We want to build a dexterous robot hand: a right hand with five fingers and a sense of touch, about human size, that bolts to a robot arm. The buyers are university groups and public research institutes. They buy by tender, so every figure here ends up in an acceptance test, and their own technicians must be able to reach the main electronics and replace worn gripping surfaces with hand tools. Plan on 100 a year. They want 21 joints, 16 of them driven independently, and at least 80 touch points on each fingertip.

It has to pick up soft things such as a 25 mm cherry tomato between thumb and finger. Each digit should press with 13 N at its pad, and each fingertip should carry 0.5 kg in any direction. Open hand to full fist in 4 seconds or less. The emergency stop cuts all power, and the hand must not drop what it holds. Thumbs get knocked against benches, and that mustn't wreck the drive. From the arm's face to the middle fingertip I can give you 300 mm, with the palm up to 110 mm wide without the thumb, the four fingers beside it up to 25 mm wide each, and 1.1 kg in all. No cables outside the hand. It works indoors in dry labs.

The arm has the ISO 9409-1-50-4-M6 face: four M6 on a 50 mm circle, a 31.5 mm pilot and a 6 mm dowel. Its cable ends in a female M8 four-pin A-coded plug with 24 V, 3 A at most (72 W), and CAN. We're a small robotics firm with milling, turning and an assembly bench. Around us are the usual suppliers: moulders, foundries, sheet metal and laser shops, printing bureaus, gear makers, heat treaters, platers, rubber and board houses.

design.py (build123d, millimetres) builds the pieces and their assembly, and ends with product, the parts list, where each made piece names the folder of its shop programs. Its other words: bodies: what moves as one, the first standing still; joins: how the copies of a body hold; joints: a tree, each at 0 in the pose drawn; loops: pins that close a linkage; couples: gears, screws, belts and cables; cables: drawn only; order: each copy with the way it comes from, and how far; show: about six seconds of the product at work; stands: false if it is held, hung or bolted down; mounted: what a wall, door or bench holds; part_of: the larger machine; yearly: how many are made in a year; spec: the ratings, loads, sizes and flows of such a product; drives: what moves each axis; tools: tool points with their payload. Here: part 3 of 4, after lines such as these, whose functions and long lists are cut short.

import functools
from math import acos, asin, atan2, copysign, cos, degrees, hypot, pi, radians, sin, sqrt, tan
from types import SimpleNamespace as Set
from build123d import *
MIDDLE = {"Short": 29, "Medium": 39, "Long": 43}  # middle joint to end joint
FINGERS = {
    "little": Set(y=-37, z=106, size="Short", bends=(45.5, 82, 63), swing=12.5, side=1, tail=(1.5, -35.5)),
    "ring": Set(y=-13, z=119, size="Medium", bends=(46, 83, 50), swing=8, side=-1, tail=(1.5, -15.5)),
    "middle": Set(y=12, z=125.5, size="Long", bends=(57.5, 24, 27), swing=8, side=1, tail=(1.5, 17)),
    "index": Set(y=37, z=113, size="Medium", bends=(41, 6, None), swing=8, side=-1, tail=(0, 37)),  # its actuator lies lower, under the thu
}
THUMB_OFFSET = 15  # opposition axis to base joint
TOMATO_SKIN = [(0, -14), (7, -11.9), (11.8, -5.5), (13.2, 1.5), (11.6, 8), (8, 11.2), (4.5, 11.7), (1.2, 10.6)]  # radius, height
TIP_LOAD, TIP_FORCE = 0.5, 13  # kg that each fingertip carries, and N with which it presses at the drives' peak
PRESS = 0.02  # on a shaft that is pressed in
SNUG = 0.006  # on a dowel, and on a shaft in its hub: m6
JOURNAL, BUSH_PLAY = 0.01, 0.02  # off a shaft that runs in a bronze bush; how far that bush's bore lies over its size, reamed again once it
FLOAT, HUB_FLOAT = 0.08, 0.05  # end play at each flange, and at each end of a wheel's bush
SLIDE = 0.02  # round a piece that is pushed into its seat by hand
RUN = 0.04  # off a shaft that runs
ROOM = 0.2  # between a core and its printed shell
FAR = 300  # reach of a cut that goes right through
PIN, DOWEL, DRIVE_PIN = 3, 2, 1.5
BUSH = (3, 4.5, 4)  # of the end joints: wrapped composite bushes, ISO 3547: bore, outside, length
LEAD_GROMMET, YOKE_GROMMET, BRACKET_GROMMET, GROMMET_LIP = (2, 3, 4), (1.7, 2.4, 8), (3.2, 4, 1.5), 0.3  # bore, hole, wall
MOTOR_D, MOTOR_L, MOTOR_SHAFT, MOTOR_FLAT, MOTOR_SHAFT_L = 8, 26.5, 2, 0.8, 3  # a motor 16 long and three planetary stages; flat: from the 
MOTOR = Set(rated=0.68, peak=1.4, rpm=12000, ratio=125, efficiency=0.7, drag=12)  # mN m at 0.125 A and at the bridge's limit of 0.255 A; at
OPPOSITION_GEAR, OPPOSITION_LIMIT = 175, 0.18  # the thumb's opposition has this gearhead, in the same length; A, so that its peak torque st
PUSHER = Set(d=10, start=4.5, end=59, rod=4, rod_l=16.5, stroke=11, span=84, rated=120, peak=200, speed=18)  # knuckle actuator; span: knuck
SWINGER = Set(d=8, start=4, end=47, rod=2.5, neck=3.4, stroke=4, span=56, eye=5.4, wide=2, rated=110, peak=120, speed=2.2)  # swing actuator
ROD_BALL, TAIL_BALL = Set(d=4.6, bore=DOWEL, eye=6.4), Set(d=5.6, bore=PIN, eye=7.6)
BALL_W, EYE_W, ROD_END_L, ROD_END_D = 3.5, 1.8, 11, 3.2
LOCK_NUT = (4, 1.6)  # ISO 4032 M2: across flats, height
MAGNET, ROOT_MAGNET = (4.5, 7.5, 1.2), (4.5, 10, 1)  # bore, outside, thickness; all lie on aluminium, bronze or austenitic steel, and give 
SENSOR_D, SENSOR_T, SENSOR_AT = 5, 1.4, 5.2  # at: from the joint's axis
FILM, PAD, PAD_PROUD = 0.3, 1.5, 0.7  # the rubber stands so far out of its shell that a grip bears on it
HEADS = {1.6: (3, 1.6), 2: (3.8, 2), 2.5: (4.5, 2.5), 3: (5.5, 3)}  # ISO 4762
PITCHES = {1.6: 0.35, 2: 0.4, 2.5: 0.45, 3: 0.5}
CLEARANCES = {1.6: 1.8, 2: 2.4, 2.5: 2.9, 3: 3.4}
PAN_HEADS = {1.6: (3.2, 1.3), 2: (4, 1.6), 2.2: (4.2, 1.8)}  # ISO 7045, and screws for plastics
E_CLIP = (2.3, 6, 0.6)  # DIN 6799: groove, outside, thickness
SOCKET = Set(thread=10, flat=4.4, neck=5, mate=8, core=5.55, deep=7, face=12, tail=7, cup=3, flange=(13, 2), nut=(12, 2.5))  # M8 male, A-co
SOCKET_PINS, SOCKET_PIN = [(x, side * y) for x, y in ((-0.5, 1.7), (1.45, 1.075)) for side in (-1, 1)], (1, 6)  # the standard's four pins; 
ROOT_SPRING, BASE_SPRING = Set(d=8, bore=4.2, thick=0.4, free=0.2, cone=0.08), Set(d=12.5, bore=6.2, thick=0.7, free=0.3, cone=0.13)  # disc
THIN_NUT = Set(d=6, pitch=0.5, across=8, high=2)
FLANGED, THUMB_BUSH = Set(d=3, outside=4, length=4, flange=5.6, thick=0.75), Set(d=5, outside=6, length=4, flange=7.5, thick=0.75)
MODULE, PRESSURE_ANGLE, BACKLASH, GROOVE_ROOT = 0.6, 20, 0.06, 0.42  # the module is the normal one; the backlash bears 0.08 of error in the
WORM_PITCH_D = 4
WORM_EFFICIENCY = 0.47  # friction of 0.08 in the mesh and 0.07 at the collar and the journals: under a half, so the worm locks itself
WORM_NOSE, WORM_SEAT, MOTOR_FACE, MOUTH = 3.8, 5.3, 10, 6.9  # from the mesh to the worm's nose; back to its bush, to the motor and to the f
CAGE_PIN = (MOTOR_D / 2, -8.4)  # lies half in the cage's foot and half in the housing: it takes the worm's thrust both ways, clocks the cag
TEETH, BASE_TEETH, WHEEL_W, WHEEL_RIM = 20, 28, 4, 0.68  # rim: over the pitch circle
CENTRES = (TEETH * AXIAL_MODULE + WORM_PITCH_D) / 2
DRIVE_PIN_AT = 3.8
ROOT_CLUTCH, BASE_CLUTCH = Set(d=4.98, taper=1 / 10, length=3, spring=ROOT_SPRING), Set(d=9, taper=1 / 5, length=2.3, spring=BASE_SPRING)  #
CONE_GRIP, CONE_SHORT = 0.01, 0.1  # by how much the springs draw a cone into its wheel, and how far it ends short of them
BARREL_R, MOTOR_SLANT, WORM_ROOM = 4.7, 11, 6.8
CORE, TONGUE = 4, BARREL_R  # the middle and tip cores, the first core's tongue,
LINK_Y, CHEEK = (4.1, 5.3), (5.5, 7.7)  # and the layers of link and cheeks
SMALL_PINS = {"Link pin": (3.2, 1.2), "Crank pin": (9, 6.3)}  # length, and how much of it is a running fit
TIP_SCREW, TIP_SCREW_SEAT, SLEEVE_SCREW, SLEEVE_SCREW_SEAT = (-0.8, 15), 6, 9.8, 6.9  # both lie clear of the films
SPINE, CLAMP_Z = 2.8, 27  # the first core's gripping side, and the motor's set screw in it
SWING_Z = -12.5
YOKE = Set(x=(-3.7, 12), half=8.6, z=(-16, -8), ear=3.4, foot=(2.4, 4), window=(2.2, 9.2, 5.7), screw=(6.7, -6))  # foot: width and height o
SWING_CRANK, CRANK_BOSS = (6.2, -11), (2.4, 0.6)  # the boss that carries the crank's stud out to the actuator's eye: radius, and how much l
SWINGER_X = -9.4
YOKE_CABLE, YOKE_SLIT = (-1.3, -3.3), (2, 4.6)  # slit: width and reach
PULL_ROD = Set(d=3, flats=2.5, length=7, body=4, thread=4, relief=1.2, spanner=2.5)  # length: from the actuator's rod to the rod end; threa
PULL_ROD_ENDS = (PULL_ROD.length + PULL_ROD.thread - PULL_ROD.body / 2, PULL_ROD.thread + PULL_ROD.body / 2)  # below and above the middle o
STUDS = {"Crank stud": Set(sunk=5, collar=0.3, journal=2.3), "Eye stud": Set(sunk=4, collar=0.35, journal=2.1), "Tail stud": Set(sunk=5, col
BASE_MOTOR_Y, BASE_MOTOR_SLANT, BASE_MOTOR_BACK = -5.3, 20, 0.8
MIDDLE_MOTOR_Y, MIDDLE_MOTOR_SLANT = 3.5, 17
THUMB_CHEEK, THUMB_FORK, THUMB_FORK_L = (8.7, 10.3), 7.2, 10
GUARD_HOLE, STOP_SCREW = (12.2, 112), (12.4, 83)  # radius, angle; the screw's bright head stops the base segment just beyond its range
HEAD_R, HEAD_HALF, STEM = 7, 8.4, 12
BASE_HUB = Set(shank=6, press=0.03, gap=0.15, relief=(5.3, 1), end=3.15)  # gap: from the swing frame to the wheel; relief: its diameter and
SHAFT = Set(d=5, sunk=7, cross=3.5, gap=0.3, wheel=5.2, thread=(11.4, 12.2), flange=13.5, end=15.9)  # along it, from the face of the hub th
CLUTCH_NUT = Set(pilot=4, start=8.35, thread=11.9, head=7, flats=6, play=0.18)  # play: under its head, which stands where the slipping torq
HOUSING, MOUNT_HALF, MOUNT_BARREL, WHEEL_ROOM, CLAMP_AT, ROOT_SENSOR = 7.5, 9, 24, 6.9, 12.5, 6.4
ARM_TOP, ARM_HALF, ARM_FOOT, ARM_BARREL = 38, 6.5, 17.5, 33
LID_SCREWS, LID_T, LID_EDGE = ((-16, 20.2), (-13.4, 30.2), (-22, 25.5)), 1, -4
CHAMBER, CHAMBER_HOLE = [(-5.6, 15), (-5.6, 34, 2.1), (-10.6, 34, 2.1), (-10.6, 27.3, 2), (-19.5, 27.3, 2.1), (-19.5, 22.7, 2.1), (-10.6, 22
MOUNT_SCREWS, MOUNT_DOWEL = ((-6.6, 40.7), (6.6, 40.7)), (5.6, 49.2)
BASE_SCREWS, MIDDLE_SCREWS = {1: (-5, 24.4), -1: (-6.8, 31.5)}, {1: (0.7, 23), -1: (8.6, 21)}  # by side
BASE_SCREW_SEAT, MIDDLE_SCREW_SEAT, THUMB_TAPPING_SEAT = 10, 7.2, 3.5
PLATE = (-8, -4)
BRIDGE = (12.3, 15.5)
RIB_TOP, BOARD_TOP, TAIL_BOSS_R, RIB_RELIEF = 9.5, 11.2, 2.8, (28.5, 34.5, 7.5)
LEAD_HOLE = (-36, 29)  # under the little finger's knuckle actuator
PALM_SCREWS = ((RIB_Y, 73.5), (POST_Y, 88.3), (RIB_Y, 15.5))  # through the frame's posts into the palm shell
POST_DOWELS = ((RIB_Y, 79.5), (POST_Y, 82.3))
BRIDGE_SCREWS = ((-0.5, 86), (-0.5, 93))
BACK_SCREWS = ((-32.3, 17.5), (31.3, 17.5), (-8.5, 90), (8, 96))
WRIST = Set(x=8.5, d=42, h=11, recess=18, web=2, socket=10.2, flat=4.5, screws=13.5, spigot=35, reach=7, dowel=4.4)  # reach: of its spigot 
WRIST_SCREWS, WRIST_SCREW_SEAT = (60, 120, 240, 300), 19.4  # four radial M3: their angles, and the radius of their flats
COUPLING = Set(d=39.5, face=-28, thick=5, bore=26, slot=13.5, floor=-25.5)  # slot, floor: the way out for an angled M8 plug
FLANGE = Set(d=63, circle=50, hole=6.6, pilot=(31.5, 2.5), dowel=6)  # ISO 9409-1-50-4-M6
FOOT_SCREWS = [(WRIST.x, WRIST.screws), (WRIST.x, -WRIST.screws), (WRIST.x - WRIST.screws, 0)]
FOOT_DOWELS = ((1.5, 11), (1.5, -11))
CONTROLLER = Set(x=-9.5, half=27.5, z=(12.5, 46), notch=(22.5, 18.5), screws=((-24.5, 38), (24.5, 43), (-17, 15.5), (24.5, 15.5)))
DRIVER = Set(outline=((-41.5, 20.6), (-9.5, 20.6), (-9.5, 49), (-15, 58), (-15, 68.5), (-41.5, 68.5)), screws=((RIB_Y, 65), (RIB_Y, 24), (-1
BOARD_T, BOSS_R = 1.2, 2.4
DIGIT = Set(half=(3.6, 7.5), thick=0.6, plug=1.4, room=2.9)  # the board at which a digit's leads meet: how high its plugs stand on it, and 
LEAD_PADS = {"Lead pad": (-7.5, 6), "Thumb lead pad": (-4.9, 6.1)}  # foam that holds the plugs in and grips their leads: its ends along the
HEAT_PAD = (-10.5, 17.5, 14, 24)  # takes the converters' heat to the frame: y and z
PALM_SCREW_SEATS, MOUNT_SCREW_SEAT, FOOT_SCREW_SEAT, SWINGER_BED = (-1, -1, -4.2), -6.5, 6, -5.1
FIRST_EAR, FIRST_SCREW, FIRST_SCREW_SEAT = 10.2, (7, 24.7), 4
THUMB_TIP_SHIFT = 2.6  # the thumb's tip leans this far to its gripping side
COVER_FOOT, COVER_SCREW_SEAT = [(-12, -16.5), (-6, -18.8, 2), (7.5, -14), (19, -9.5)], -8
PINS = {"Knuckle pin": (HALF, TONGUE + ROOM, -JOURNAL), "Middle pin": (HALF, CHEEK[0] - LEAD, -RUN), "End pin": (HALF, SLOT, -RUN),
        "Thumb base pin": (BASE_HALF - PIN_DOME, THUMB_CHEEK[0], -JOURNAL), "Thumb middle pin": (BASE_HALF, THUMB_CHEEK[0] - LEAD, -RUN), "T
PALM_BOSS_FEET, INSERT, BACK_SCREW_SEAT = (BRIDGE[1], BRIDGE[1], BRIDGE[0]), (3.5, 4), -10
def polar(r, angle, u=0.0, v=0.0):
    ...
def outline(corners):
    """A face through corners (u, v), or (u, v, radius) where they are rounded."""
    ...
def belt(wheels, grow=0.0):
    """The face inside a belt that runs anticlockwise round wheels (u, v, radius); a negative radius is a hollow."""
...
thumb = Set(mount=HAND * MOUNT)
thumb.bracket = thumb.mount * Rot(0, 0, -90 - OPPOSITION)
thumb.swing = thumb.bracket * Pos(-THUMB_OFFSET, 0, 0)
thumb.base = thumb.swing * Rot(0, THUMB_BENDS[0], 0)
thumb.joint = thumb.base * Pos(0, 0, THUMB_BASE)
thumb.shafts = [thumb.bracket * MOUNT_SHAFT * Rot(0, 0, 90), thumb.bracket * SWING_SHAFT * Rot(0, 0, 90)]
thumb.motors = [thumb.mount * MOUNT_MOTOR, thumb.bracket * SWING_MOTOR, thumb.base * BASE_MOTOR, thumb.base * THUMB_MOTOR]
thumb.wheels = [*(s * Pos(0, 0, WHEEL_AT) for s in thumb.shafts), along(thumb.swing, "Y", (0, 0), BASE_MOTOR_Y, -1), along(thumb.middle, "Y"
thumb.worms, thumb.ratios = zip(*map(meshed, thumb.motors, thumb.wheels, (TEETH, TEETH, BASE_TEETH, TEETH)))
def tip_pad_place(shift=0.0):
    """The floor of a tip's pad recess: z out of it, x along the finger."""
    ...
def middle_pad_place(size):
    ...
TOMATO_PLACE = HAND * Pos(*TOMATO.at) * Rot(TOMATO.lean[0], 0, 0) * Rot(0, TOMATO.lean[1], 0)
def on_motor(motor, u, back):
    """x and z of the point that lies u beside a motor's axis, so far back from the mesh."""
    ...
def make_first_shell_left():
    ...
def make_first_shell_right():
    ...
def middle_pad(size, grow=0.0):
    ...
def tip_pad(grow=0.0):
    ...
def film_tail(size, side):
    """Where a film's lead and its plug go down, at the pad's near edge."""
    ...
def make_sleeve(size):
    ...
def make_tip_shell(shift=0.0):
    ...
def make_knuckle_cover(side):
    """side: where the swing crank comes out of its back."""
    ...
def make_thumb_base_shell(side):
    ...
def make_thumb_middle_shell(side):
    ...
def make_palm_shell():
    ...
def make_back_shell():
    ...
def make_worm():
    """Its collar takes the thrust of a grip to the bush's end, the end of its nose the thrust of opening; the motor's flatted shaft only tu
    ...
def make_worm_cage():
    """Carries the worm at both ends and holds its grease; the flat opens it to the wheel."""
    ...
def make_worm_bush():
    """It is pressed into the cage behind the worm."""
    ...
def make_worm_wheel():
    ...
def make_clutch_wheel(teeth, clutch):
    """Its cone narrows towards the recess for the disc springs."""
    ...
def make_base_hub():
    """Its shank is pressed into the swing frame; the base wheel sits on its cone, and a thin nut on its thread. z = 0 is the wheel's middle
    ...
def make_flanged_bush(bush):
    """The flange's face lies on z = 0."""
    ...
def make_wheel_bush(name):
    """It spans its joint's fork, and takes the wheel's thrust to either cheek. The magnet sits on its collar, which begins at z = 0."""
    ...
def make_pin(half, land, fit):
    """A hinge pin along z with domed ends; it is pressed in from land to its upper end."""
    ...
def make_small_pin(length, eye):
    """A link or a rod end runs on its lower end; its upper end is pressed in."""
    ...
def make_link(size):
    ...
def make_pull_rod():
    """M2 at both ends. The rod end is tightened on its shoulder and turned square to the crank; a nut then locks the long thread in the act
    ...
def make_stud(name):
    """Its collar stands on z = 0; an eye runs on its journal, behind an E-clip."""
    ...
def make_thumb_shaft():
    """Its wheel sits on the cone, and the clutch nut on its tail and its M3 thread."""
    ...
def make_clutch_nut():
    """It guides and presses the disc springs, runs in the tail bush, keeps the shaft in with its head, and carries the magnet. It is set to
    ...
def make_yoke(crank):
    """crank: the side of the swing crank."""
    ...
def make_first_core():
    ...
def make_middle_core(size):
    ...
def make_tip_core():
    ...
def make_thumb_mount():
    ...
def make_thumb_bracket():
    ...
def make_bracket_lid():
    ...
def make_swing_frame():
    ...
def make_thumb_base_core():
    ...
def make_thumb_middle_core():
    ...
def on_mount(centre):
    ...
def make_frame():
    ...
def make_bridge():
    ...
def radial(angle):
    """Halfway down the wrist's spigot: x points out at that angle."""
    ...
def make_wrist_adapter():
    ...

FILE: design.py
def make_arm_coupling():
    """It is bolted to the arm first; the hand, with its plug on, is then set into the cup and screwed from the sides."""
    r, rim, cup, pilot, top, low = COUPLING.d / 2, FLANGE.d / 2, WRIST.spigot / 2, (FLANGE.pilot[0] - SLIDE) / 2, COUPLING.face + COUPLING.thick, COUPLING.face - FLANGE.pilot[1]
    with BuildPart() as coupling:
        spin([(low, COUPLING.bore / 2), (low, pilot - 0.5), (low + 0.5, pilot), (COUPLING.face, pilot), (COUPLING.face, rim - 0.5), (COUPLING.face + 0.5, rim), (top - 0.5, rim), (top, rim - 0.5), (top, r),
              (0, r), (0, cup + 0.5), (-0.5, cup), (top, cup), (top, COUPLING.bore / 2)])
        pocket(oblong(-FAR, 0, -COUPLING.slot / 2, COUPLING.slot / 2), "Z", COUPLING.floor, 0)
        pocket(oblong(0, FAR, -(PIN + RUN) / 2, (PIN + RUN) / 2), "Z", -WRIST.reach / 2 - 2, 0)  # for the dowel
        for angle in WRIST_SCREWS:
            bore(CLEARANCES[3], "X", (0, 0), rim, 0, at=radial(angle))
            pocket(oblong(WRIST_SCREW_SEAT, rim, -r, r), "Z", -WRIST.reach / 2, WRIST.reach, radial(angle))
        for angle in range(45, 360, 90):
            bore(FLANGE.hole, "Z", polar(FLANGE.circle / 2, angle), top, COUPLING.face)
        bore(FLANGE.dowel, "Z", (FLANGE.circle / 2, 0), top, COUPLING.face)
    return coupling.part


# ================================================================ boards
CONTROLLER_PLACE = HAND * Plane((CONTROLLER.x, 0, 0), x_dir=(0, -1, 0), z_dir=(-1, 0, 0)).location
DRIVER_PLACE = HAND * Plane((BOARD_TOP, 0, 0), x_dir=(0, 1, 0), z_dir=(1, 0, 0)).location
CONTROLLER_OUTLINE = [(-CONTROLLER.half, CONTROLLER.z[0]), (CONTROLLER.notch[0], CONTROLLER.z[0]), CONTROLLER.notch, (CONTROLLER.half, CONTROLLER.notch[1]),  # the notch frees a screw of the palm shell
                      (CONTROLLER.half, 41), (CONTROLLER.half - 5, CONTROLLER.z[1]), (-CONTROLLER.half, CONTROLLER.z[1])]
CONTROLLER_HOLES = [(-y, z) for y, z in CONTROLLER.screws]
DIGIT_OUTLINE = [(u * DIGIT.half[0], v * DIGIT.half[1]) for u, v in ((-1, -1), (1, -1), (1, 1), (-1, 1))]


def board(corners, holes):
    with BuildPart() as plate:
        pad(outline(corners), "Z", 0, BOARD_T)
        for centre in holes:
            bore(2.2, "Z", centre, -1, 2)
    return plate.part


def make_controller_board():
    return board(CONTROLLER_OUTLINE, CONTROLLER_HOLES)


def make_heat_pad():
    with BuildPart() as filler:
        pad(oblong(*HEAT_PAD), "X", CONTROLLER.x, PLATE[0])
    return filler.part


def make_driver_board():
    return board(DRIVER.outline, DRIVER.screws)


def make_digit_board():
    with BuildPart() as plate:
        pad(outline(DIGIT_OUTLINE), "Z", 0, DIGIT.thick)
    return plate.part


def make_lead_pad(name):
    """As the shell squeezes it; free, it is half as thick again."""
    with BuildPart() as foam:
        pad(oblong(-DIGIT.half[0], DIGIT.half[0], *LEAD_PADS[name]), "Z", DIGIT.thick + DIGIT.plug, DIGIT.room)
    return foam.part


# ================================================================ pads and the tactile films under them
def pad_outline(size):
    return tip_pad() if size == "Tip" else middle_pad(size)


def make_pad(size):
    with BuildPart() as rubber:
        pad(pad_outline(size), "Z", 0, PAD)
    return rubber.part


def make_film(size, side=-1):
    """side: where its lead leaves."""
    with BuildPart() as film:
        pad(pad_outline(size), "Z", 0, FILM)
        pocket(film_tail(size, side), "Z", 0, FILM)
    return film.part


# ================================================================ bought parts
def turned_part(profile):
    with BuildPart() as part:
        spin(profile)
    return part.part


def make_ring(inside, outside, width):
    return turned_part([(0, inside / 2), (0, outside / 2), (width, outside / 2), (width, inside / 2)])


def make_grommet(inside, outside, wall):
    r, lip = outside / 2, GROMMET_LIP
    return turned_part([(-lip, inside / 2), (-lip, r + lip), (0, r + lip), (0, r), (wall, r), (wall, r + lip), (wall + lip, r + lip), (wall + lip, inside / 2)])

def shank(d, length):
    return [(-length, 0), (-length, 0.38 * d), (0.12 * d - length, d / 2), (0, d / 2)]


def hex_socket(across, top, depth):
    pocket(outline([polar(across / sqrt(3), a) for a in range(0, 360, 60)]), "Z", top - depth, top)


def make_cap_screw(d, length):
    across, high = HEADS[d]
    with BuildPart() as screw:
        spin([*shank(d, length), (0, across / 2), (0.9 * high, across / 2), (high, across / 2 - 0.1 * high), (high, 0)])
        hex_socket(round(d * 1.6) / 2, high, 0.55 * high)
    return screw.part


def make_pan_screw(d, length):
    across, high = PAN_HEADS[d]
    point = [(-length, 0), (-length, 0.2), (0.8 * d - length, d / 2), (0, d / 2)]
    with BuildPart() as screw:
        spin([*(shank(d, length) if d in PITCHES else point), (0, across / 2), (0.5 * high, across / 2), (high, across / 3), (high, 0)])
        for turn in (0, 90):
            pocket(oblong(-d / 2, d / 2, -d / 8, d / 8), "Z", 0.45 * high, high, Rot(0, 0, turn))
    return screw.part


def make_set_screw(length):
    with BuildPart() as screw:
        spin([*shank(2, length), (0, 0)])
        hex_socket(0.9, 0, 1.2)
    return screw.part


def make_nut(d, across, high):
    with BuildPart() as nut:
        pad(outline([polar(across / sqrt(3), a) for a in range(30, 390, 60)]), "Z", 0, high)
        bore(d, "Z", (0, 0), 0, high)
    return nut.part


def make_thin_nut():
    r, lead, across, high = THIN_NUT.d / 2, 0.2 * THIN_NUT.pitch, THIN_NUT.across, THIN_NUT.high
    with BuildPart() as nut:
        spin([(0, r + lead), (0, 0.58 * across), (high - 0.052 * across, 0.58 * across), (high, 0.49 * across), (high, r + lead), (high - lead, r), (lead, r)])
        trim(outline([polar(across / sqrt(3), a) for a in range(0, 360, 60)]), "Z")
    return nut.part


def make_disc_spring(spring):
    """As its nut presses it; its rim stands on z = 0."""
    return turned_part([(0, spring.d / 2), (spring.thick, spring.d / 2), (spring.thick + spring.cone, spring.bore / 2), (spring.cone, spring.bore / 2)])


def make_dowel(d, length, fit=SNUG):
    return turned_part([(0, 0), (0, 0.4 * d), (0.1 * d, (d + fit) / 2), (length - 0.1 * d, (d + fit) / 2), (length, 0.4 * d), (length, 0)])


def make_spring_pin(length):
    """As its hole squeezes it; free, it is 0.2 larger."""
    with BuildPart() as pin:
        add(make_ring(DRIVE_PIN - 0.6, DRIVE_PIN, length))
        pocket(oblong(0, DRIVE_PIN, -0.1, 0.1), "Z", 0, length)
    return pin.part


def make_e_clip():
    with BuildPart() as clip:
        add(make_ring(*E_CLIP))
        pocket(oblong(0, E_CLIP[1], -0.97, 0.97), "Z", 0, E_CLIP[2])
    return clip.part


def make_insert():
    return turned_part([(0, 1.25), (0, INSERT[0] / 2), (-INSERT[1], INSERT[0] / 2), (-INSERT[1], 1.25)])


def make_sensor():
    return turned_part([(0, 0), (0, (SENSOR_D - RUN) / 2), (SENSOR_T, (SENSOR_D - RUN) / 2), (SENSOR_T, 0)])


def make_motor_case():
    """Its front face lies on z = 0, against the worm's cage and bush."""
    r = (MOTOR_D - RUN) / 2
    return turned_part([(-MOTOR_L, 0), (-MOTOR_L, r), (0, r), (0, 2), (-0.3, 2), (-0.3, MOTOR_SHAFT / 2 + 0.02), (-3, MOTOR_SHAFT / 2 + 0.02), (-3, 0)])


def make_motor_shaft():
    with BuildPart() as shaft:
        pad(disc(0, 0, (MOTOR_SHAFT - RUN) / 2), "Z", -2.9, MOTOR_SHAFT_L)
        pocket(oblong(MOTOR_FLAT - RUN / 2, MOTOR_SHAFT, -MOTOR_SHAFT, MOTOR_SHAFT), "Z", 0, MOTOR_SHAFT_L)
    return shaft.part


def make_ball(size):
    """Of a rod end or an actuator's tail; bored along z."""
    with BuildPart() as ball:
        Sphere(size.d / 2)
        trim(oblong(-size.d, size.d, -BALL_W / 2, BALL_W / 2), "X")
        bore(size.bore, "Z", (0, 0), -size.d, size.d)
    return ball.part


def ball_eye(size, axis, reach):
    pad(belt([(0, 0, size.eye / 2), (0, reach, EYE_W / 2 + 0.6)]), axis, -EYE_W / 2, EYE_W / 2)
    Sphere(size.d / 2 + 0.02, mode=Mode.SUBTRACT)


def make_rod_end():
    with BuildPart() as end:
        ball_eye(ROD_BALL, "Y", -6.5)
        pad(disc(0, 0, ROD_END_D / 2), "Z", -ROD_END_L, -6)
        bore(2, "Z", (0, 0), -ROD_END_L, PULL_ROD.thread + 0.8 - ROD_END_L)
    return end.part


def actuator_case(unit, stroke):
    """The case, with the chamber in which its rod's nut runs."""
    r, rod, nut = unit.d / 2, unit.rod / 2 + 0.03, unit.rod / 2 + 0.83
    spin([(unit.start, 0), (unit.start, r - 0.5), (unit.start + 0.5, r), (unit.end - 0.5, r), (unit.end, r - 0.5), (unit.end, rod), (unit.end - 2, rod), (unit.end - 2, nut), (unit.end - 4 - stroke, nut), (unit.end - 4 - stroke, 0)])


def actuator_rod(unit, length, neck=0.0):
    rod, nut = unit.rod / 2, unit.rod / 2 + 0.8
    spin([(-neck, 0), (-neck, rod), (2 - length, rod), (2 - length, nut), (-length, nut), (-length, 0)])


def make_pusher_case():
    with BuildPart() as case:
        ball_eye(TAIL_BALL, "X", PUSHER.start)
        actuator_case(PUSHER, PUSHER.stroke)
    return case.part


def make_pusher_rod():
    """Its tapped end lies on z = 0."""
    with BuildPart() as rod:
        actuator_rod(PUSHER, PUSHER.rod_l)
        bore(2, "Z", (0, 0), 0, -PULL_ROD.thread - 0.8)
    return rod.part


def plain_eye(reach):
    pad(belt([(0, 0, SWINGER.eye / 2), (0, reach, SWINGER.rod / 2 + 0.3)]), "X", -SWINGER.wide / 2, SWINGER.wide / 2)
    bore(PIN, "X", (0, 0), -SWINGER.d, SWINGER.d)


def make_swinger_case():
    with BuildPart() as case:
        plain_eye(SWINGER.start)
        actuator_case(SWINGER, SWINGER.stroke)
    return case.part


def make_swinger_rod():
    """Its eye lies on the origin; drawn at half its stroke."""
    with BuildPart() as rod:
        actuator_rod(SWINGER, SWINGER.span - SWINGER.end + 4 + SWINGER.stroke / 2, SWINGER.neck)
        plain_eye(-3.5)
    return rod.part


def socket_contacts():
    return [disc(*centre, SOCKET_PIN[0] / 2) for centre in SOCKET_PINS]


def make_socket_shell():
    r, mate, inside, (flange, thick) = SOCKET.thread / 2, SOCKET.mate / 2, SOCKET.core / 2, SOCKET.flange
    with BuildPart() as shell:
        spin([(-SOCKET.tail, inside), (-SOCKET.tail, r), (-thick, r), (-thick, flange / 2), (0, flange / 2), (0, r), (SOCKET.neck - 0.4, r), (SOCKET.neck, r - 0.4), (SOCKET.neck, mate), (SOCKET.face - 0.4, mate), (SOCKET.face, mate - 0.4), (SOCKET.face, inside)])
        pocket(oblong(SOCKET.flat, r, -r, r), "Z", 0, SOCKET.neck)
    return shell.part


def make_socket_insert():
    with BuildPart() as insert:
        pad(disc(0, 0, SOCKET.core / 2), "Z", -SOCKET.tail, SOCKET.face - SOCKET.deep)
        for contact in socket_contacts():
            pocket(contact, "Z", -SOCKET.tail, SOCKET.face)
    return insert.part


def make_socket_contacts():
    with BuildPart() as contacts:
        for contact in socket_contacts():
            pad(contact, "Z", -SOCKET.tail - SOCKET.cup, SOCKET.face - SOCKET.deep + SOCKET_PIN[1])
    return contacts.part


def make_socket_nut():
    with BuildPart() as nut:
        pad(outline([polar(SOCKET.nut[0] / sqrt(3), a) for a in range(0, 360, 60)]), "Z", WRIST.web, WRIST.web + SOCKET.nut[1])
        bore(SOCKET.thread + 0.08, "Z", (0, 0), 0, SOCKET.face)
    return nut.part


def make_tomato():
    with BuildPart() as tomato:
        with BuildSketch(Plane.XZ):
            with BuildLine():
                skin = Spline(*TOMATO_SKIN, tangents=((1, 0), (-1, -0.6)))
                Polyline(skin @ 1, (0, TOMATO_SKIN[-1][1]), skin @ 0)
            make_face()
        revolve(axis=Axis.Z)
    return tomato.part


def make_stalk():
    """The stalk and its five sepals."""
    (r, low), high = TOMATO_SKIN[-1], TOMATO_SKIN[-2][1]
    with BuildPart() as stalk:
        spin([(low, 0), (low, r), (high + 0.1, r), (high + 0.5, r), (high + 0.9, 0.75), (high + 5, 0.7), (high + 5, 0)])
        for turn in range(10, 370, 72):
            with BuildPart(mode=Mode.PRIVATE) as sepal:
                pad(joined([[Vector(*p) for p in arc] for arc in (((0.5, high - 0.2), (5.5, high + 0.6), (10.5, high - 1.6)), ((10.6, high - 1.3), (5.5, high + 1.2), (0.5, high + 0.4)))]), "Y", -1, 1)
                trim(outline([(0, -0.5), (4, -0.9), (11, -0.15), (11, 0.15), (4, 0.9), (0, 0.5)]), "Z")
            add(Rot(0, 0, turn) * sepal.part)
    return stalk.part


# ================================================================ assembly
little, ring, middle, index = fingers = list(FINGERS.values())
digits = [*fingers, thumb]
motors, worms = [*(f.motor for f in fingers), *thumb.motors], [*(f.worm for f in fingers), *thumb.worms]
for f in fingers:
    f.pads, f.link_side = (f.middle * middle_pad_place(f.size), f.tip * tip_pad_place()), 1
thumb.pads, thumb.link_side = (None, thumb.tip * tip_pad_place(THUMB_TIP_SHIFT)), -1
ADAPTER = HAND * Pos(WRIST.x, 0, 0)
SOCKET_PLACE = ADAPTER * Pos(0, 0, WRIST.web) * Rot(180, 0, 0)
SPINE_SCREW = spot(FIRST_MOTOR, (MOTOR_D - RUN) / 2, 0, 0)[0] + (spot(FIRST_MOTOR, (MOTOR_D - RUN) / 2, 0, 0)[2] - CLAMP_Z + 0.76) * tan(radians(MOTOR_SLANT))  # where its tip meets the motor
CLAMPED, BASE_NUT = (MOTOR_D - RUN) / 2, BASE_FLOOR + BASE_SPRING.thick + BASE_SPRING.cone
studs = {"Crank stud": [along(f.yoke, "X", (f.side * SWING_CRANK[0], SWING_CRANK[1]), PLATE[0], -1) for f in fingers], "Eye stud": [along(f.swinger, "X", (0, 0), PLATE[0] - SWINGER_X, -1) for f in fingers],
         "Tail stud": [along(HAND, "X", f.tail_hole, f.tail_boss) for f in fingers]}
clips = {name: [p * Pos(0, 0, STUDS[name].collar + STUDS[name].journal) * Rot(0, 0, turn) for p in studs[name]] for name, turn in zip(STUDS, (-90, -90, 90))}  # x: to the clip's mouth
set_screws = [*(along(f.first, "X", (0, CLAMP_Z), SPINE_SCREW + 3) for f in fingers), along(thumb.mount, "Z", (CENTRES, -CLAMP_AT), ARM_TOP + WHEEL_AT - CLAMPED - 3, -1), along(thumb.bracket, "Y", (STEM - THUMB_OFFSET + WHEEL_AT, CLAMP_AT), CENTRES - CLAMPED - 3, -1),
              along(thumb.base, "Y", on_motor(BASE_MOTOR, 0, CLAMP_AT), BASE_MOTOR_Y + CLAMPED + 3), along(thumb.base, "Y", on_motor(THUMB_MOTOR, 0, CLAMP_AT), MIDDLE_MOTOR_Y - CLAMPED - 3, -1)]
magnets = [*(along(f.middle, "Y", (0, 0), -CORE, -1) for f in fingers), along(thumb.middle, "Y", (0, 0), THUMB_FORK), along(thumb.swing, "Y", (0, 0), MAGNET_FLOOR)]
boards = [*(f.first * FIRST_BOARD_PLACE for f in fingers), *(thumb.base * p for p in THUMB_BOARD_PLACES)]
sensors = [*(along(f.joint, "Y", (0, -SENSOR_AT), -CHEEK[0], -1) for f in fingers), along(thumb.mount, "Z", (0, -ROOT_SENSOR), ARM_TOP + HOUSING_END), along(thumb.bracket, "X", (0, ROOT_SENSOR), STEM - THUMB_OFFSET + HOUSING_END),
           along(thumb.base, "Y", (0, SENSOR_AT), THUMB_CHEEK[0]), along(thumb.joint, "Y", (0, -SENSOR_AT), THUMB_CHEEK[0])]
link_pins = [p for d in digits for p in (along(d.joint, "Y", d.pivot, d.link_side * (LINK_Y[0] + 0.05), d.link_side), along(d.tip, "Y", d.tip_hole, d.link_side * (LINK_Y[1] - 0.05), -d.link_side))]

if __name__ == "__main__":
    yoke_left, yoke_right, first_core, tip_core, thumb_shaft, clutch_nut = make_yoke(-1), make_yoke(1), make_first_core(), make_tip_core(), make_thumb_shaft(), make_clutch_nut()
    worm, cage, worm_bush, worm_wheel, root_wheel, root_spring = make_worm(), make_worm_cage(), make_worm_bush(), make_worm_wheel(), make_clutch_wheel(TEETH, ROOT_CLUTCH), make_disc_spring(ROOT_SPRING)
    digit_board, lead_pad, thumb_lead_pad, root_magnet = make_digit_board(), make_lead_pad("Lead pad"), make_lead_pad("Thumb lead pad"), make_ring(*ROOT_MAGNET)
    shell_left, shell_right, fingertip, cover_left, cover_right = make_first_shell_left(), make_first_shell_right(), make_tip_shell(), make_knuckle_cover(-1), make_knuckle_cover(1)
    medium_core, medium_sleeve, medium_link, medium_pad, medium_film = make_middle_core("Medium"), make_sleeve("Medium"), make_link("Medium"), make_pad("Medium"), make_film("Medium")
    knuckle_pin, middle_pin, end_pin, pull_rod = make_pin(*PINS["Knuckle pin"]), make_pin(*PINS["Middle pin"]), make_pin(*PINS["End pin"]), make_pull_rod()
    link_pin, crank_pin, yoke_grommet = make_small_pin(*SMALL_PINS["Link pin"]), make_small_pin(*SMALL_PINS["Crank pin"]), make_grommet(*YOKE_GROMMET)
    tip_rubber, tip_film, magnet, sensor, bush, ball = make_pad("Tip"), make_film("Tip"), make_ring(*MAGNET), make_sensor(), make_ring(BUSH[0], BUSH[1] + PRESS, BUSH[2]), make_ball(ROD_BALL)
    motor_case, motor_shaft, pusher_case, pusher_rod, swinger_case, swinger_rod, rod_end = make_motor_case(), make_motor_shaft(), make_pusher_case(), make_pusher_rod(), make_swinger_case(), make_swinger_rod(), make_rod_end()
    flanged_bush, thumb_bush, wheel_bush, tail_ball, lock_nut = make_flanged_bush(FLANGED), make_flanged_bush(THUMB_BUSH), make_wheel_bush("Wheel bush"), make_ball(TAIL_BALL), make_nut(2, *LOCK_NUT)
    crank_stud, eye_stud, tail_stud = map(make_stud, STUDS)
    short_trunnion, long_trunnion, m3x8 = make_dowel(PIN, 6, -JOURNAL), make_dowel(PIN, 8, -JOURNAL), make_cap_screw(3, 8)
    m2x5, m2x8, m25x6, m25x8, m25x20, m3x10 = make_cap_screw(2, 5), make_cap_screw(2, 8), make_cap_screw(2.5, 6), make_cap_screw(2.5, 8), make_cap_screw(2.5, 20), make_cap_screw(3, 10)
    pad_screw, cover_screw, shell_screw, set_screw = make_pan_screw(1.6, 6), make_pan_screw(2, 8), make_pan_screw(2.2, 9.5), make_set_screw(3)
    short_dowel, long_dowel, drive_pin, cross_pin, e_clip, insert = make_dowel(PIN, 6), make_dowel(PIN, 8), make_spring_pin(8), make_spring_pin(10), make_e_clip(), make_insert()
    assembly = Compound(children=[
        HAND * make_frame(),  # Frame-1
        along(HAND, "X", LEAD_HOLE, PLATE[0]) * make_grommet(*LEAD_GROMMET),  # Lead grommet-1
        ADAPTER * make_wrist_adapter(),  # Wrist adapter-1
        along(ADAPTER * radial(0), "X", (0, 0), COUPLING.d / 2, -1) * short_dowel,  # Wrist dowel-1
        ADAPTER * make_arm_coupling(),  # Arm coupling-1
        *[along(ADAPTER * radial(a), "X", (0, 0), WRIST_SCREW_SEAT) * m3x8 for a in WRIST_SCREWS],  # Wrist screw
        *[along(HAND, "Z", c, FOOT_SCREW_SEAT, -1) * m3x10 for c in FOOT_SCREWS],  # Foot screw
        *[along(HAND, "Z", c, WRIST.h - 4) * long_dowel for c in FOOT_DOWELS],  # Foot dowel
        SOCKET_PLACE * make_socket_shell(),  # Socket shell-1
        SOCKET_PLACE * make_socket_insert(),  # Socket insert-1
        SOCKET_PLACE * make_socket_contacts(),  # Socket contacts-1
        SOCKET_PLACE * make_socket_nut(),  # Socket nut-1
        HAND * make_bridge(),  # Bridge-1
        *[along(HAND, "X", c, BRIDGE[1]) * m25x8 for c in BRIDGE_SCREWS],  # Bridge screw
        *[along(HAND, "X", c, BRIDGE[0] - 3) * short_dowel for c in POST_DOWELS],  # Bridge dowel
        along(HAND, "X", on_mount(MOUNT_DOWEL), RIB_TOP - 3) * make_dowel(DOWEL, 6),  # Mount dowel-1
        HAND * make_heat_pad(),  # Heat pad-1
        CONTROLLER_PLACE * make_controller_board(),  # Controller board-1
        DRIVER_PLACE * make_driver_board(),  # Driver board-1
        *[p * Pos(*c, BOARD_T) * m2x5 for p, holes in ((CONTROLLER_PLACE, CONTROLLER_HOLES), (DRIVER_PLACE, DRIVER.screws)) for c in holes],  # Board screw
        HAND * make_palm_shell(),  # Palm shell-1
        *[along(HAND, "X", c, x, -1) * insert for c, x in zip(PALM_SCREWS, PALM_BOSS_FEET)],  # Insert
        *[along(HAND, "X", c, x, -1) * m25x20 for c, x in zip(PALM_SCREWS, PALM_SCREW_SEATS)],  # Palm screw
        HAND * make_back_shell(),  # Back shell-1
        *[along(HAND, "X", c, BACK_SCREW_SEAT, -1) * m25x6 for c in BACK_SCREWS],  # Back screw
        *[f.yoke * yoke_right for f in (little, middle)],  # Yoke right
        *[f.yoke * yoke_left for f in (ring, index)],  # Yoke left
        *[along(f.yoke, "Z", YOKE_CABLE, YOKE.z[0]) * yoke_grommet for f in fingers],  # Yoke grommet
        *[along(f.yoke, "X", (0, SWING_Z), YOKE.x[0] - FLANGED.length) * long_trunnion for f in fingers],  # Frame trunnion
        *[along(f.yoke, "X", (0, SWING_Z), YOKE.window[1] + 0.1) * short_trunnion for f in fingers],  # Bridge trunnion
        *[along(f.yoke, "X", (0, SWING_Z), YOKE.x[0] - FLOAT, -1) * flanged_bush for f in fingers],  # Frame bush
        *[along(f.yoke, "X", (0, SWING_Z), YOKE.x[1] + FLOAT) * flanged_bush for f in fingers],  # Bridge bush
        *[f.yoke * cover_right for f in (little, middle)],  # Knuckle cover right
        *[f.yoke * cover_left for f in (ring, index)],  # Knuckle cover left
        *[along(f.yoke, "X", (-f.side * YOKE.screw[0], YOKE.screw[1]), COVER_SCREW_SEAT, -1) * cover_screw for f in fingers],  # Cover screw
        *[f.swinger * swinger_case for f in fingers],  # Swing actuator
        *[f.swing_eye * swinger_rod for f in fingers],  # Swing actuator rod
        *[p * crank_stud for p in studs["Crank stud"]],  # Crank stud
        *[p * e_clip for p in clips["Crank stud"]],  # Crank clip
        *[p * eye_stud for p in studs["Eye stud"]],  # Eye stud
        *[p * e_clip for p in clips["Eye stud"]],  # Eye clip
        *[f.pusher * pusher_case for f in fingers],  # Knuckle actuator
        *[f.rod_end * Pos(0, 0, -ROD_END_L - PULL_ROD.length) * pusher_rod for f in fingers],  # Knuckle actuator rod
        *[along(HAND, "X", f.tail_hole, f.tail[0]) * tail_ball for f in fingers],  # Tail ball
        *[p * tail_stud for p in studs["Tail stud"]],  # Tail stud
        *[p * e_clip for p in clips["Tail stud"]],  # Tail clip
        *[f.rod_end * Pos(0, 0, -ROD_END_L - PULL_ROD.body / 2) * pull_rod for f in fingers],  # Pull rod
        *[f.rod_end * Pos(0, 0, -ROD_END_L - PULL_ROD.length) * lock_nut for f in fingers],  # Lock nut
        *[f.rod_end * rod_end for f in fingers],  # Rod end
        *[along(f.first, "Y", CRANK_PIN, 0) * ball for f in fingers],  # Rod end ball
        *[along(f.first, "Y", CRANK_PIN, -SMALL_PINS["Crank pin"][0] / 2) * crank_pin for f in fingers],  # Crank pin
        *[along(f.yoke, "Y", (0, 0), 0, copysign(1, f.y)) * knuckle_pin for f in fingers],  # Knuckle pin
        *[along(f.first, "Y", (0, 0), side * (TONGUE + ROOM - FLOAT), -side) * flanged_bush for f in fingers for side in (-1, 1)],  # Hub bush
        *[f.first * first_core for f in fingers],  # First core
        *[f.first * shell_left for f in fingers],  # First shell left
        *[f.first * shell_right for f in fingers],  # First shell right
        *[p * shell_screw for p in (*(along(f.first, "Y", FIRST_SCREW, FIRST_SCREW_SEAT) for f in fingers), along(thumb.middle, "Y", MIDDLE_SCREWS[-1], -THUMB_TAPPING_SEAT, -1))],  # Shell screw
        *[p * Pos(0, 0, -MOTOR_FACE) * motor_case for p in (*motors[:4], *motors[5:])],  # Gear motor
        motors[4] * Pos(0, 0, -MOTOR_FACE) * motor_case,  # Opposition motor-1
        *[p * Pos(0, 0, -MOTOR_FACE) * motor_shaft for p in (*worms[:4], *worms[5:])],  # Gear motor shaft
        worms[4] * Pos(0, 0, -MOTOR_FACE) * motor_shaft,  # Opposition motor shaft-1
        *[p * set_screw for p in set_screws],  # Set screw
        *[p * worm for p in worms],  # Worm
        *[p * cage for p in motors],  # Worm cage
        *[p * Pos(0, 0, -MOTOR_FACE) * worm_bush for p in motors],  # Worm bush
        *[along(p, "Y", CAGE_PIN, -4) * Rot(0, 0, 90) * drive_pin for p in motors],  # Cage pin
        *[p * worm_wheel for p in (*(f.wheel for f in fingers), thumb.wheels[3])],  # Worm wheel
        *[p * drive_pin for p in (*(along(f.middle, "Y", (0, DRIVE_PIN_AT), -CORE) for f in fingers), along(thumb.middle, "Y", (0, DRIVE_PIN_AT), THUMB_FORK, -1))],  # Drive pin
        *[along(f.middle, "Y", (0, 0), HUB_FLOAT - CHEEK[0]) * wheel_bush for f in fingers],  # Wheel bush
        along(thumb.middle, "Y", (0, 0), THUMB_CHEEK[0] - HUB_FLOAT, -1) * make_wheel_bush("Thumb wheel bush"),  # Thumb wheel bush-1
        *[p * magnet for p in magnets],  # Magnet
        *[p * sensor for p in sensors],  # Angle sensor
        *[p * digit_board for p in boards],  # Digit board
        *[p * lead_pad for p in boards[:4]],  # Lead pad
        *[p * thumb_lead_pad for p in boards[4:]],  # Thumb lead pad
        *[along(f.joint, "Y", (0, 0), 0) * middle_pin for f in fingers],  # Middle pin
        little.middle * make_middle_core("Short"),  # Short core-1
        *[f.middle * medium_core for f in (ring, index)],  # Medium core
        middle.middle * make_middle_core("Long"),  # Long core-1
        little.middle * make_sleeve("Short"),  # Short sleeve-1
        *[f.middle * medium_sleeve for f in (ring, index)],  # Medium sleeve
        middle.middle * make_sleeve("Long"),  # Long sleeve-1
        *[along(f.middle, "X", (0, SLEEVE_SCREW), SLEEVE_SCREW_SEAT) * pad_screw for f in fingers],  # Sleeve screw
        little.pads[0] * make_film("Short"),  # Short film-1
        *[f.pads[0] * medium_film for f in (ring, index)],  # Medium film
        middle.pads[0] * make_film("Long"),  # Long film-1
        little.pads[0] * Pos(0, 0, FILM) * make_pad("Short"),  # Short pad-1
        *[f.pads[0] * Pos(0, 0, FILM) * medium_pad for f in (ring, index)],  # Medium pad
        middle.pads[0] * Pos(0, 0, FILM) * make_pad("Long"),  # Long pad-1
        along(little.link, "Y", (0, 0), LINK_Y[1], -1) * make_link("Short"),  # Short link-1
        *[along(f.link, "Y", (0, 0), LINK_Y[1], -1) * medium_link for f in (ring, index)],  # Medium link
        along(middle.link, "Y", (0, 0), LINK_Y[1], -1) * make_link("Long"),  # Long link-1
        along(thumb.link, "Y", (0, 0), -LINK_Y[0], -1) * make_link("Thumb"),  # Thumb link-1
        *[p * link_pin for p in link_pins],  # Link pin
        *[along(d.tip, "Y", (0, 0), -BUSH[2] / 2) * bush for d in digits],  # Bush
        *[along(f.tip, "Y", (0, 0), 0) * end_pin for f in fingers],  # End pin
        *[d.tip * tip_core for d in digits],  # Tip core
        *[f.tip * fingertip for f in fingers],  # Fingertip
        *[along(d.tip, "Y", TIP_SCREW, d.link_side * TIP_SCREW_SEAT, d.link_side) * pad_screw for d in digits],  # Tip screw
        *[f.pads[1] * tip_film for f in fingers],  # Tip film
        thumb.pads[1] * make_film("Tip", 1),  # Thumb film-1
        *[d.pads[1] * Pos(0, 0, FILM) * tip_rubber for d in digits],  # Tip pad
        thumb.mount * make_thumb_mount(),  # Thumb mount-1
        *[along(HAND, "X", on_mount(c), MOUNT_SCREW_SEAT, -1) * m25x20 for c in MOUNT_SCREWS],  # Mount screw
        *[p * thumb_shaft for p in thumb.shafts],  # Thumb shaft
        *[p * root_wheel for p in thumb.wheels[:2]],  # Root wheel
        *[p * Pos(0, 0, FLOAT) * thumb_bush for p in thumb.shafts],  # Shaft bush
        *[along(p, "Z", (0, 0), SHAFT.flange - CLUTCH_NUT.play, -1) * thumb_bush for p in thumb.shafts],  # Tail bush
        *[p * Pos(0, 0, ROOT_FLOOR + k * ROOT_SPRING.thick) * root_spring for p in thumb.shafts for k in (0, 1)],  # Root spring
        *[p * clutch_nut for p in thumb.shafts],  # Clutch nut
        *[p * Pos(0, 0, SHAFT.end - ROOT_MAGNET[2]) * root_magnet for p in thumb.shafts],  # Root magnet
        *[along(p, "Y", (0, -SHAFT.cross), -5) * cross_pin for p in thumb.shafts],  # Cross pin
        thumb.bracket * make_thumb_bracket(),  # Thumb bracket-1
        along(thumb.bracket, "Y", CHAMBER_HOLE, -ARM_HALF) * make_grommet(*BRACKET_GROMMET),  # Bracket grommet-1
        along(thumb.bracket, "Y", (0, 0), ARM_HALF, -1) * make_bracket_lid(),  # Bracket lid-1
        *[along(thumb.bracket, "Y", c, ARM_HALF) * make_cap_screw(2, 4) for c in LID_SCREWS],  # Lid screw
        thumb.swing * make_swing_frame(),  # Swing frame-1
        along(thumb.swing, "Y", polar(*STOP_SCREW), HEAD_HALF) * make_pan_screw(2, 5),  # Stop screw-1
        thumb.wheels[2] * make_base_hub(),  # Base hub-1
        thumb.wheels[2] * make_clutch_wheel(BASE_TEETH, BASE_CLUTCH),  # Base wheel-1
        thumb.wheels[2] * Pos(0, 0, BASE_FLOOR) * make_disc_spring(BASE_SPRING),  # Base spring-1
        thumb.wheels[2] * Pos(0, 0, BASE_NUT) * make_thin_nut(),  # Base nut-1
        along(thumb.swing, "Y", (0, 0), THUMB_CHEEK[0] - HUB_FLOAT, -1) * make_wheel_bush("Base bush"),  # Base bush-1
        along(thumb.base, "Y", (0, 0), 0, -1) * make_pin(*PINS["Thumb base pin"]),  # Thumb base pin-1
        thumb.base * make_thumb_base_core(),  # Thumb base core-1
        thumb.base * make_thumb_base_shell(-1),  # Thumb base shell left-1
        thumb.base * make_thumb_base_shell(1),  # Thumb base shell right-1
        *[along(thumb.base, "Y", BASE_SCREWS[side], side * BASE_SCREW_SEAT, side) * m2x5 for side in (-1, 1)],  # Thumb base screw
        along(thumb.joint, "Y", (0, 0), 0) * make_pin(*PINS["Thumb middle pin"]),  # Thumb middle pin-1
        thumb.middle * make_thumb_middle_core(),  # Thumb middle core-1
        thumb.middle * make_thumb_middle_shell(-1),  # Thumb middle shell left-1
        thumb.middle * make_thumb_middle_shell(1),  # Thumb middle shell right-1
        along(thumb.middle, "Y", MIDDLE_SCREWS[1], MIDDLE_SCREW_SEAT) * m2x8,  # Thumb middle screw-1
        along(thumb.tip, "Y", (0, 0), 0) * make_pin(*PINS["Thumb end pin"]),  # Thumb end pin-1
        thumb.tip * make_tip_shell(THUMB_TIP_SHIFT),  # Thumb tip-1
        TOMATO_PLACE * make_tomato(),  # Tomato-1
        TOMATO_PLACE * make_stalk(),  # Tomato stalk-1
    ])


# ================================================================ pieces
def made(name, material, finish, **more):
    return name, {"folder": name.lower().replace(" ", "_"), "material": material, "finish": finish, **more}


def thread(d, start, end, male=False, pitch=None):
    return {"male": male, "d": d, "pitch": pitch or PITCHES[d], "from": [0, 0, start], "to": [0, 0, end]}


def bought(name, finish, material, grams, *threads):
    return {"bought": name, "finish": finish, "material": material, "grams": grams, **({"threads": list(threads)} if threads else {})}


SHELLS = ["Palm shell", "Back shell", "Knuckle cover left", "Knuckle cover right", "First shell left", "First shell right", *(f"{size} sleeve" for size in MIDDLE), "Fingertip",
          "Thumb base shell left", "Thumb base shell right", "Thumb middle shell left", "Thumb middle shell right", "Thumb tip"]
CORES = ["Wrist adapter", "Arm coupling", "Yoke left", "Yoke right", *(f"{size} core" for size in MIDDLE), "Tip core", "Thumb middle core"]
MOTOR_RATED, MOTOR_PEAK = (torque / 1000 * MOTOR.ratio * MOTOR.efficiency for torque in (MOTOR.rated, MOTOR.peak))

GEAR_MOTOR, OPPOSITION_MOTOR = (
    f"coreless planetary gear motor {MOTOR_D} x {MOTOR_L}, {gear}:1, 12 V 1.5 W, 39 ohm, {MOTOR.rpm / gear:.0f} rpm at {MOTOR_RATED * gear / MOTOR.ratio:.2f} N m rated, {MOTOR_PEAK:.2f} N m at {limit} A, "
    f"back-drive {MOTOR.drag} N mm or more, lead with plug" for gear, limit in ((MOTOR.ratio, 0.255), (OPPOSITION_GEAR, OPPOSITION_LIMIT)))
PUSHER_NAME = "micro linear servo actuator 10 mm, lead screw, ball eye, 11 mm stroke, 200 N, 12 V 0.7 A, with driver and position sensor"
SWINGER_NAME = f"micro linear servo actuator 8 x {SWINGER.end - SWINGER.start}, lead screw, 4 mm stroke, {SWINGER.rated} N rated, {SWINGER.peak} N peak, 12 V 0.2 A, with driver and position sensor"
ROD_END_NAME, SOCKET_NAME = "miniature rod end, bore 2, M2 female", "circular connector M8 A male, 4 pins, panel, rear mount with flat, 30 V, 3 A"
pieces = dict([
    *(made(name, "PA12", "white paint") for name in SHELLS),
    *(made(name, "aluminium 7075-T6", "aluminium") for name in CORES),
    *(made(name, "aluminium 6061-T6", "black anodised") for name in ("Frame", "Bridge")),
    *(made(name, "aluminium 7075-T6", "black anodised") for name in ("First core", "Thumb mount", "Thumb bracket", "Swing frame", "Thumb base core")),
    made("Bracket lid", "aluminium 5052-H32", "black anodised"),
    *(made(name, "stainless steel 420", "stainless steel") for name in (*PINS, *SMALL_PINS, *STUDS)),
    made("Thumb shaft", "stainless steel 420", "stainless steel", threads=[thread(PIN, SHAFT.thread[1], SHAFT.end, True)]),
    made("Clutch nut", "stainless steel 303", "stainless steel", threads=[thread(PIN, CLUTCH_NUT.thread, SHAFT.end)]),
    made("Base hub", "stainless steel 303", "stainless steel", threads=[thread(THIN_NUT.d, BASE_FLOOR - CONE_SHORT + BASE_HUB.relief[1], BASE_HUB.end, True, THIN_NUT.pitch)]),
    made("Pull rod", "stainless steel 303", "stainless steel", threads=[thread(2, side * (PULL_ROD.body / 2 + PULL_ROD.relief), side * end, True) for side, end in zip((-1, 1), PULL_ROD_ENDS)]),
    *(made(f"{size} link", "stainless spring steel 301", "stainless steel") for size in LINKS),
    made("Worm", "case-hardening steel 16MnCr5", "steel"),
    *(made(name, "phosphor bronze", "bronze") for name in ("Worm cage", "Worm bush", *WHEEL_BUSHES)),
    *(made(f"{role} bush", "phosphor bronze", "bronze", folder="flanged_bush") for role in ("Frame", "Bridge", "Hub")),
    *(made(f"{role} bush", "phosphor bronze", "bronze", folder="shaft_bush") for role in ("Shaft", "Tail")),
    *(made(f"{size} pad", "rubber NBR", "black rubber") for size in (*MIDDLE, "Tip")),
    *(made(name, "FR4", "green") for name in ("Controller board", "Driver board")),
    made("Digit board", "FR4", "black plastic"),
]) | {
    "Gear motor": bought(GEAR_MOTOR, "nickel", "steel", 7.3), "Gear motor shaft": bought(GEAR_MOTOR, "steel", "steel", 0.15),
    "Opposition motor": bought(OPPOSITION_MOTOR, "nickel", "steel", 7.3), "Opposition motor shaft": bought(OPPOSITION_MOTOR, "steel", "steel", 0.15),
    "Knuckle actuator": bought(PUSHER_NAME, "black anodised", "steel", 24), "Tail ball": bought(PUSHER_NAME, "steel", "steel", 0.3),
    "Knuckle actuator rod": bought(PUSHER_NAME, "stainless steel", "steel", 1.7, thread(2, 0, -PULL_ROD.thread - 0.8)),
    "Swing actuator": bought(SWINGER_NAME, "black anodised", "steel", 12.5), "Swing actuator rod": bought(SWINGER_NAME, "stainless steel", "steel", 1),
    "Rod end": bought(ROD_END_NAME, "stainless steel", "steel", 0.6, thread(2, -ROD_END_L, PULL_ROD.thread + 0.8 - ROD_END_L)), "Rod end ball": bought(ROD_END_NAME, "steel", "steel", 0.3),
    **{name: bought(f"throated worm wheel, module {MODULE}, {teeth} teeth, for a right-handed worm of {WORM_PITCH_D}, {hole}", "bronze", "aluminium bronze CuAl10Ni5Fe4", grams)
       for name, teeth, hole, grams in (("Worm wheel", TEETH, "bore 4 H7, pin hole", 3.2), ("Root wheel", TEETH, "taper bore 1:10", 2.9), ("Base wheel", BASE_TEETH, "taper bore 1:5", 4.4))},
    **{name: bought(f"disc spring DIN 2093 A, {spring.d} x {spring.bore} x {spring.thick}, {newtons} N", "blackened steel", "spring steel 51CrV4", grams) | {"flexible": True}
       for name, spring, newtons, grams in (("Root spring", ROOT_SPRING, 210, 0.11), ("Base spring", BASE_SPRING, 660, 0.51))},
    "Base nut": bought("thin panel nut M6x0.5, hexagon 8, 2 thick, brass", "nickel", "brass", 0.52, thread(THIN_NUT.d, 0, THIN_NUT.high, False, THIN_NUT.pitch)),
    **{name: bought(f"self-adhesive foam tape 7 x 1.3, {high - low:g} long", "black rubber", "foam", 0.02) for name, (low, high) in LEAD_PADS.items()},
    "Bush": bought("wrapped composite bush 3 x 4.5 x 4", "tin-plated steel", "mild steel strip with sintered bronze and PTFE lining", 0.25),
    **{name: bought("slit cable grommet {:g} x {:g} x {:g}".format(*size), "black rubber", "silicone", 0.03) for name, size in (("Lead grommet", LEAD_GROMMET), ("Yoke grommet", YOKE_GROMMET), ("Bracket grommet", BRACKET_GROMMET))},
    **{name: bought("ring magnet {1:g} x {0:g} x {2:g}, magnetised across".format(*size), "nickel", "neodymium", grams) for name, size, grams in (("Magnet", MAGNET, 0.25), ("Root magnet", ROOT_MAGNET, 0.47))},
    "Heat pad": bought("self-adhesive thermal gap pad 28 x 10, for a gap of 1.5, 3 W/mK", "#8090a0 rubber", "silicone", 1.2),
    "Angle sensor": bought("side-shaft magnetic angle sensor, potted, 5 x 1.4, 3.3 V, lead with plug", "black plastic", "epoxy", 0.1),
    **{f"{size} film": bought(f"self-adhesive tactile sensor film with read-out chip, {points} points, 3.3 V, lead with plug", "#b06a20 plastic", "polyimide", 0.1) for size, points in (("Tip", 100), ("Thumb", 100), ("Short", 32), ("Medium", 88), ("Long", 112))},
    "Socket shell": bought(SOCKET_NAME, "nickel", "brass, nickel plated", 7, thread(SOCKET.thread, 0, SOCKET.neck, True, 0.75), thread(SOCKET.mate, SOCKET.neck, SOCKET.face, True, 1)),
    "Socket insert": bought(SOCKET_NAME, "black plastic", "pa66", 0.35), "Socket contacts": bought(SOCKET_NAME, "gold", "brass, gold plated", 0.6),
    "Socket nut": bought(SOCKET_NAME, "nickel", "brass, nickel plated", 1, thread(SOCKET.thread, WRIST.web, WRIST.web + SOCKET.nut[1], False, 0.75)),
    **{name: bought(f"slotted spring pin ISO 8752 1.5 x {length}", "blackened steel", "spring steel", length / 140) for name, length in (("Drive pin", 8), ("Cage pin", 8), ("Cross pin", 10))},
    **{name: {"bought": size} for name, size in {
        "Foot screw": "ISO4762 M3x10", "Bridge screw": "ISO4762 M2.5x8", "Palm screw": "ISO4762 M2.5x20", "Mount screw": "ISO4762 M2.5x20", "Back screw": "ISO4762 M2.5x6", "Board screw": "ISO4762 M2x5",
        "Wrist screw": "ISO4762 M3x8", "Lock nut": "ISO4032 M2", "Cover screw": "ISO7045 M2x8", "Sleeve screw": "ISO7045 M1.6x6", "Tip screw": "ISO7045 M1.6x6", "Shell screw": "TAPPING 2.2x9.5", "Set screw": "ISO4026 M2x3",
        "Foot dowel": "ISO2338 3x8", "Bridge dowel": "ISO2338 3x6", "Mount dowel": "ISO2338 2x6", "Wrist dowel": "ISO2338 3x6", "Insert": "INSERT M2.5x4"}.items()},
    **{name: {"bought": "DIN6799 2.3"} for name in ("Crank clip", "Eye clip", "Tail clip")},
    **{name: bought(f"hardened dowel pin 3 h8 x {length}", "steel", "steel", length / 18) for name, length in (("Frame trunnion", 8), ("Bridge trunnion", 6))},
    "Lid screw": {"bought": "ISO4762 M2x4", "finish": "stainless steel"}, "Stop screw": {"bought": "ISO7045 M2x5", "finish": "stainless steel"},
    "Thumb base screw": {"bought": "ISO4762 M2x5", "finish": "blackened steel"}, "Thumb middle screw": {"bought": "ISO4762 M2x8", "finish": "blackened steel"},
    "Tomato": bought("cherry tomato", "#e8200c plastic", "fruit", 10) | {"prop": True}, "Tomato stalk": bought("cherry tomato", "#4a6a1c plastic", "fruit", 0.1) | {"prop": True},
}

# ================================================================ bodies, joints and the order of assembly
# Machine screws, set screws and pull rods are set in medium threadlocker, the clutches' nuts in a strong one. Bronze bushes, cones and worms are greased.
# The ranges are the joints' own; the controller keeps each digit clear of its neighbours and of the palm.
bodies, joins, joints, loops, couples, drives, tools = {"palm": []}, [], [], [], [], [], []
X, Y, Z = (1, 0, 0), (0, 1, 0), (0, 0, 1)


def named(n, *names):
    return [f"{name}-{n}" for name in names]


def several(name, *numbers):
    return [f"{name}-{n}" for n in numbers]


def put(copies, place, direction, travel, sign=1):
    return {"put": [copies] if isinstance(copies, str) else copies, "from": [sign * v for v in way(place, *direction)], "travel": travel}


def led(copies, *moves):
    return {"put": [copies] if isinstance(copies, str) else copies, "path": [list(move) for move in moves]}


def clip_on(role, n):
    place = clips[f"{role} stud"][n - 1]
    return led(f"{role} clip-{n}", way(place, -4.5, 0, 0), way(place, 0, 0, 15))


def group(name, first, *steps):
    return {"group": name, "steps": [{"put": [first]}, *steps]}


def hinge(name, on, moves, place, axis, span=None, posed=0):
    joints.append({"name": name, "type": "hinge", "on": on, "moves": moves, "at": spot(place, 0, 0, 0), "axis": way(place, *axis), **({"range": [round(v - posed, 2) for v in span]} if span else {})})


def worm_drive(n, joint, on, housing, wheel, ratio):
    """Gear motor n, in the housing on that body, turns the joint through its worm. Gives the unit that is built on the bench."""
    opposes = n == 5  # the thumb's opposition has a motor of its own
    gear = OPPOSITION_GEAR if opposes else MOTOR.ratio
    case, shaft = named(1, "Opposition motor", "Opposition motor shaft") if opposes else named(n - (n > 5), "Gear motor", "Gear motor shaft")
    worm, cage, bush, pin, screw = named(n, "Worm", "Worm cage", "Worm bush", "Cage pin", "Set screw")
    bodies[on] += [case, cage, bush, pin, screw, f"Angle sensor-{n}"]
    bodies[f"{joint} worm"] = [worm, shaft]
    joins.extend([[bush, cage, "press"], [pin, housing, "press"], [f"Angle sensor-{n}", housing, "glue"]])
    hinge(f"{joint} worm", on, f"{joint} worm", motors[n - 1], Z)
    couples.append({"follows": f"{joint} worm", "drive": joint, "ratio": ratio, "between": [worm, wheel]})
    gain = abs(ratio) * WORM_EFFICIENCY
    drives.append({"joint": joint, "by": [case, shaft], "rated": round(MOTOR_RATED * gear / MOTOR.ratio * gain, 2), "peak": round(MOTOR_PEAK * gain, 2), "speed": round(6 * MOTOR.rpm / gear / abs(ratio))})
    return group(f"drive {n}", cage, put(worm, motors[n - 1], Z, 15, -1), put(bush, motors[n - 1], Z, 6, -1), put([case, shaft], motors[n - 1], Z, 5, -1))


def lead_pad_on(n, shell, foam):
    """The shell over digit board n, with its foam."""
    joins.append([foam, shell, "glue"])
    return group(f"lined shell {n}", shell, put(foam, boards[n - 1], Z, 3, -1))


def linear_drive(joint, unit, copies, arm):
    """At mid-stroke; a knuckle's crank gives a fifth less at its ends."""
    drives.append({"joint": joint, "by": copies, "rated": round(unit.rated * arm / 1000, 2), "peak": round(unit.peak * arm / 1000, 2), "speed": round(degrees(unit.speed / arm))})


def end_joint(n, name, d, size, span, core, link, pin, shell, carrier):
    """The tip of digit n and its link. Gives the groups that are built on the bench, and the steps that join them to the middle segment."""
    tip, screw, rubber, bush = named(n, "Tip core", "Tip screw", "Tip pad", "Bush")
    film = "Thumb film-1" if d is thumb else f"Tip film-{n}"
    near, far = several("Link pin", 2 * n - 1, 2 * n)
    bodies[carrier[0]].append(near)
    bodies[f"{name} middle"].append(bush)
    bodies[f"{name} tip"], bodies[f"{name} link"] = [tip, screw, film, rubber, pin, shell, far], [link]
    joins.extend([[bush, core, "press"], [pin, tip, "press"], [near, carrier[1], "press"], [far, tip, "press"], [film, shell, "glue"], [rubber, film, "glue"]])
    hinge(f"{name} end", f"{name} middle", f"{name} tip", d.tip, Y, [end_bend(*LINKS[size], bend) for bend in span], d.end_bend)
    swings = [degrees(atan2(c - a, e - b)) + bend for bend in (*span, d.bend) for (a, b), (c, e) in [link_ends(*LINKS[size][:3], bend, end_bend(*LINKS[size], bend))]]
    hinge(f"{name} link", carrier[0], f"{name} link", d.link, Y, swings[:2], swings[2])
    loops.append({"between": [f"{name} link", f"{name} tip"], "at": spot(d.tip, d.tip_hole[0], d.link_side * sum(LINK_Y) / 2, d.tip_hole[1]), "axis": way(d.tip, *Y)})
    tools.append({"on": rubber, "at": spot(d.pads[1], 0, 0, FILM + PAD), "payload_kg": TIP_LOAD})
    built = [group(f"{name} cap", shell, put(film, d.pads[1], Z, 3), put(rubber, d.pads[1], Z, 3)),
             group(f"{name} tip", tip, put(far, d.tip, Y, 4, d.link_side), put(f"@{name} cap", d.tip, Z, 26), put(screw, d.tip, Y, 12, d.link_side), put(link, d.tip, Y, 8, d.link_side))]
    return built, [put(f"@{name} tip", d.middle * Rot(0, -6, 0), Z, 60), put(pin, d.tip, Y, 25)]
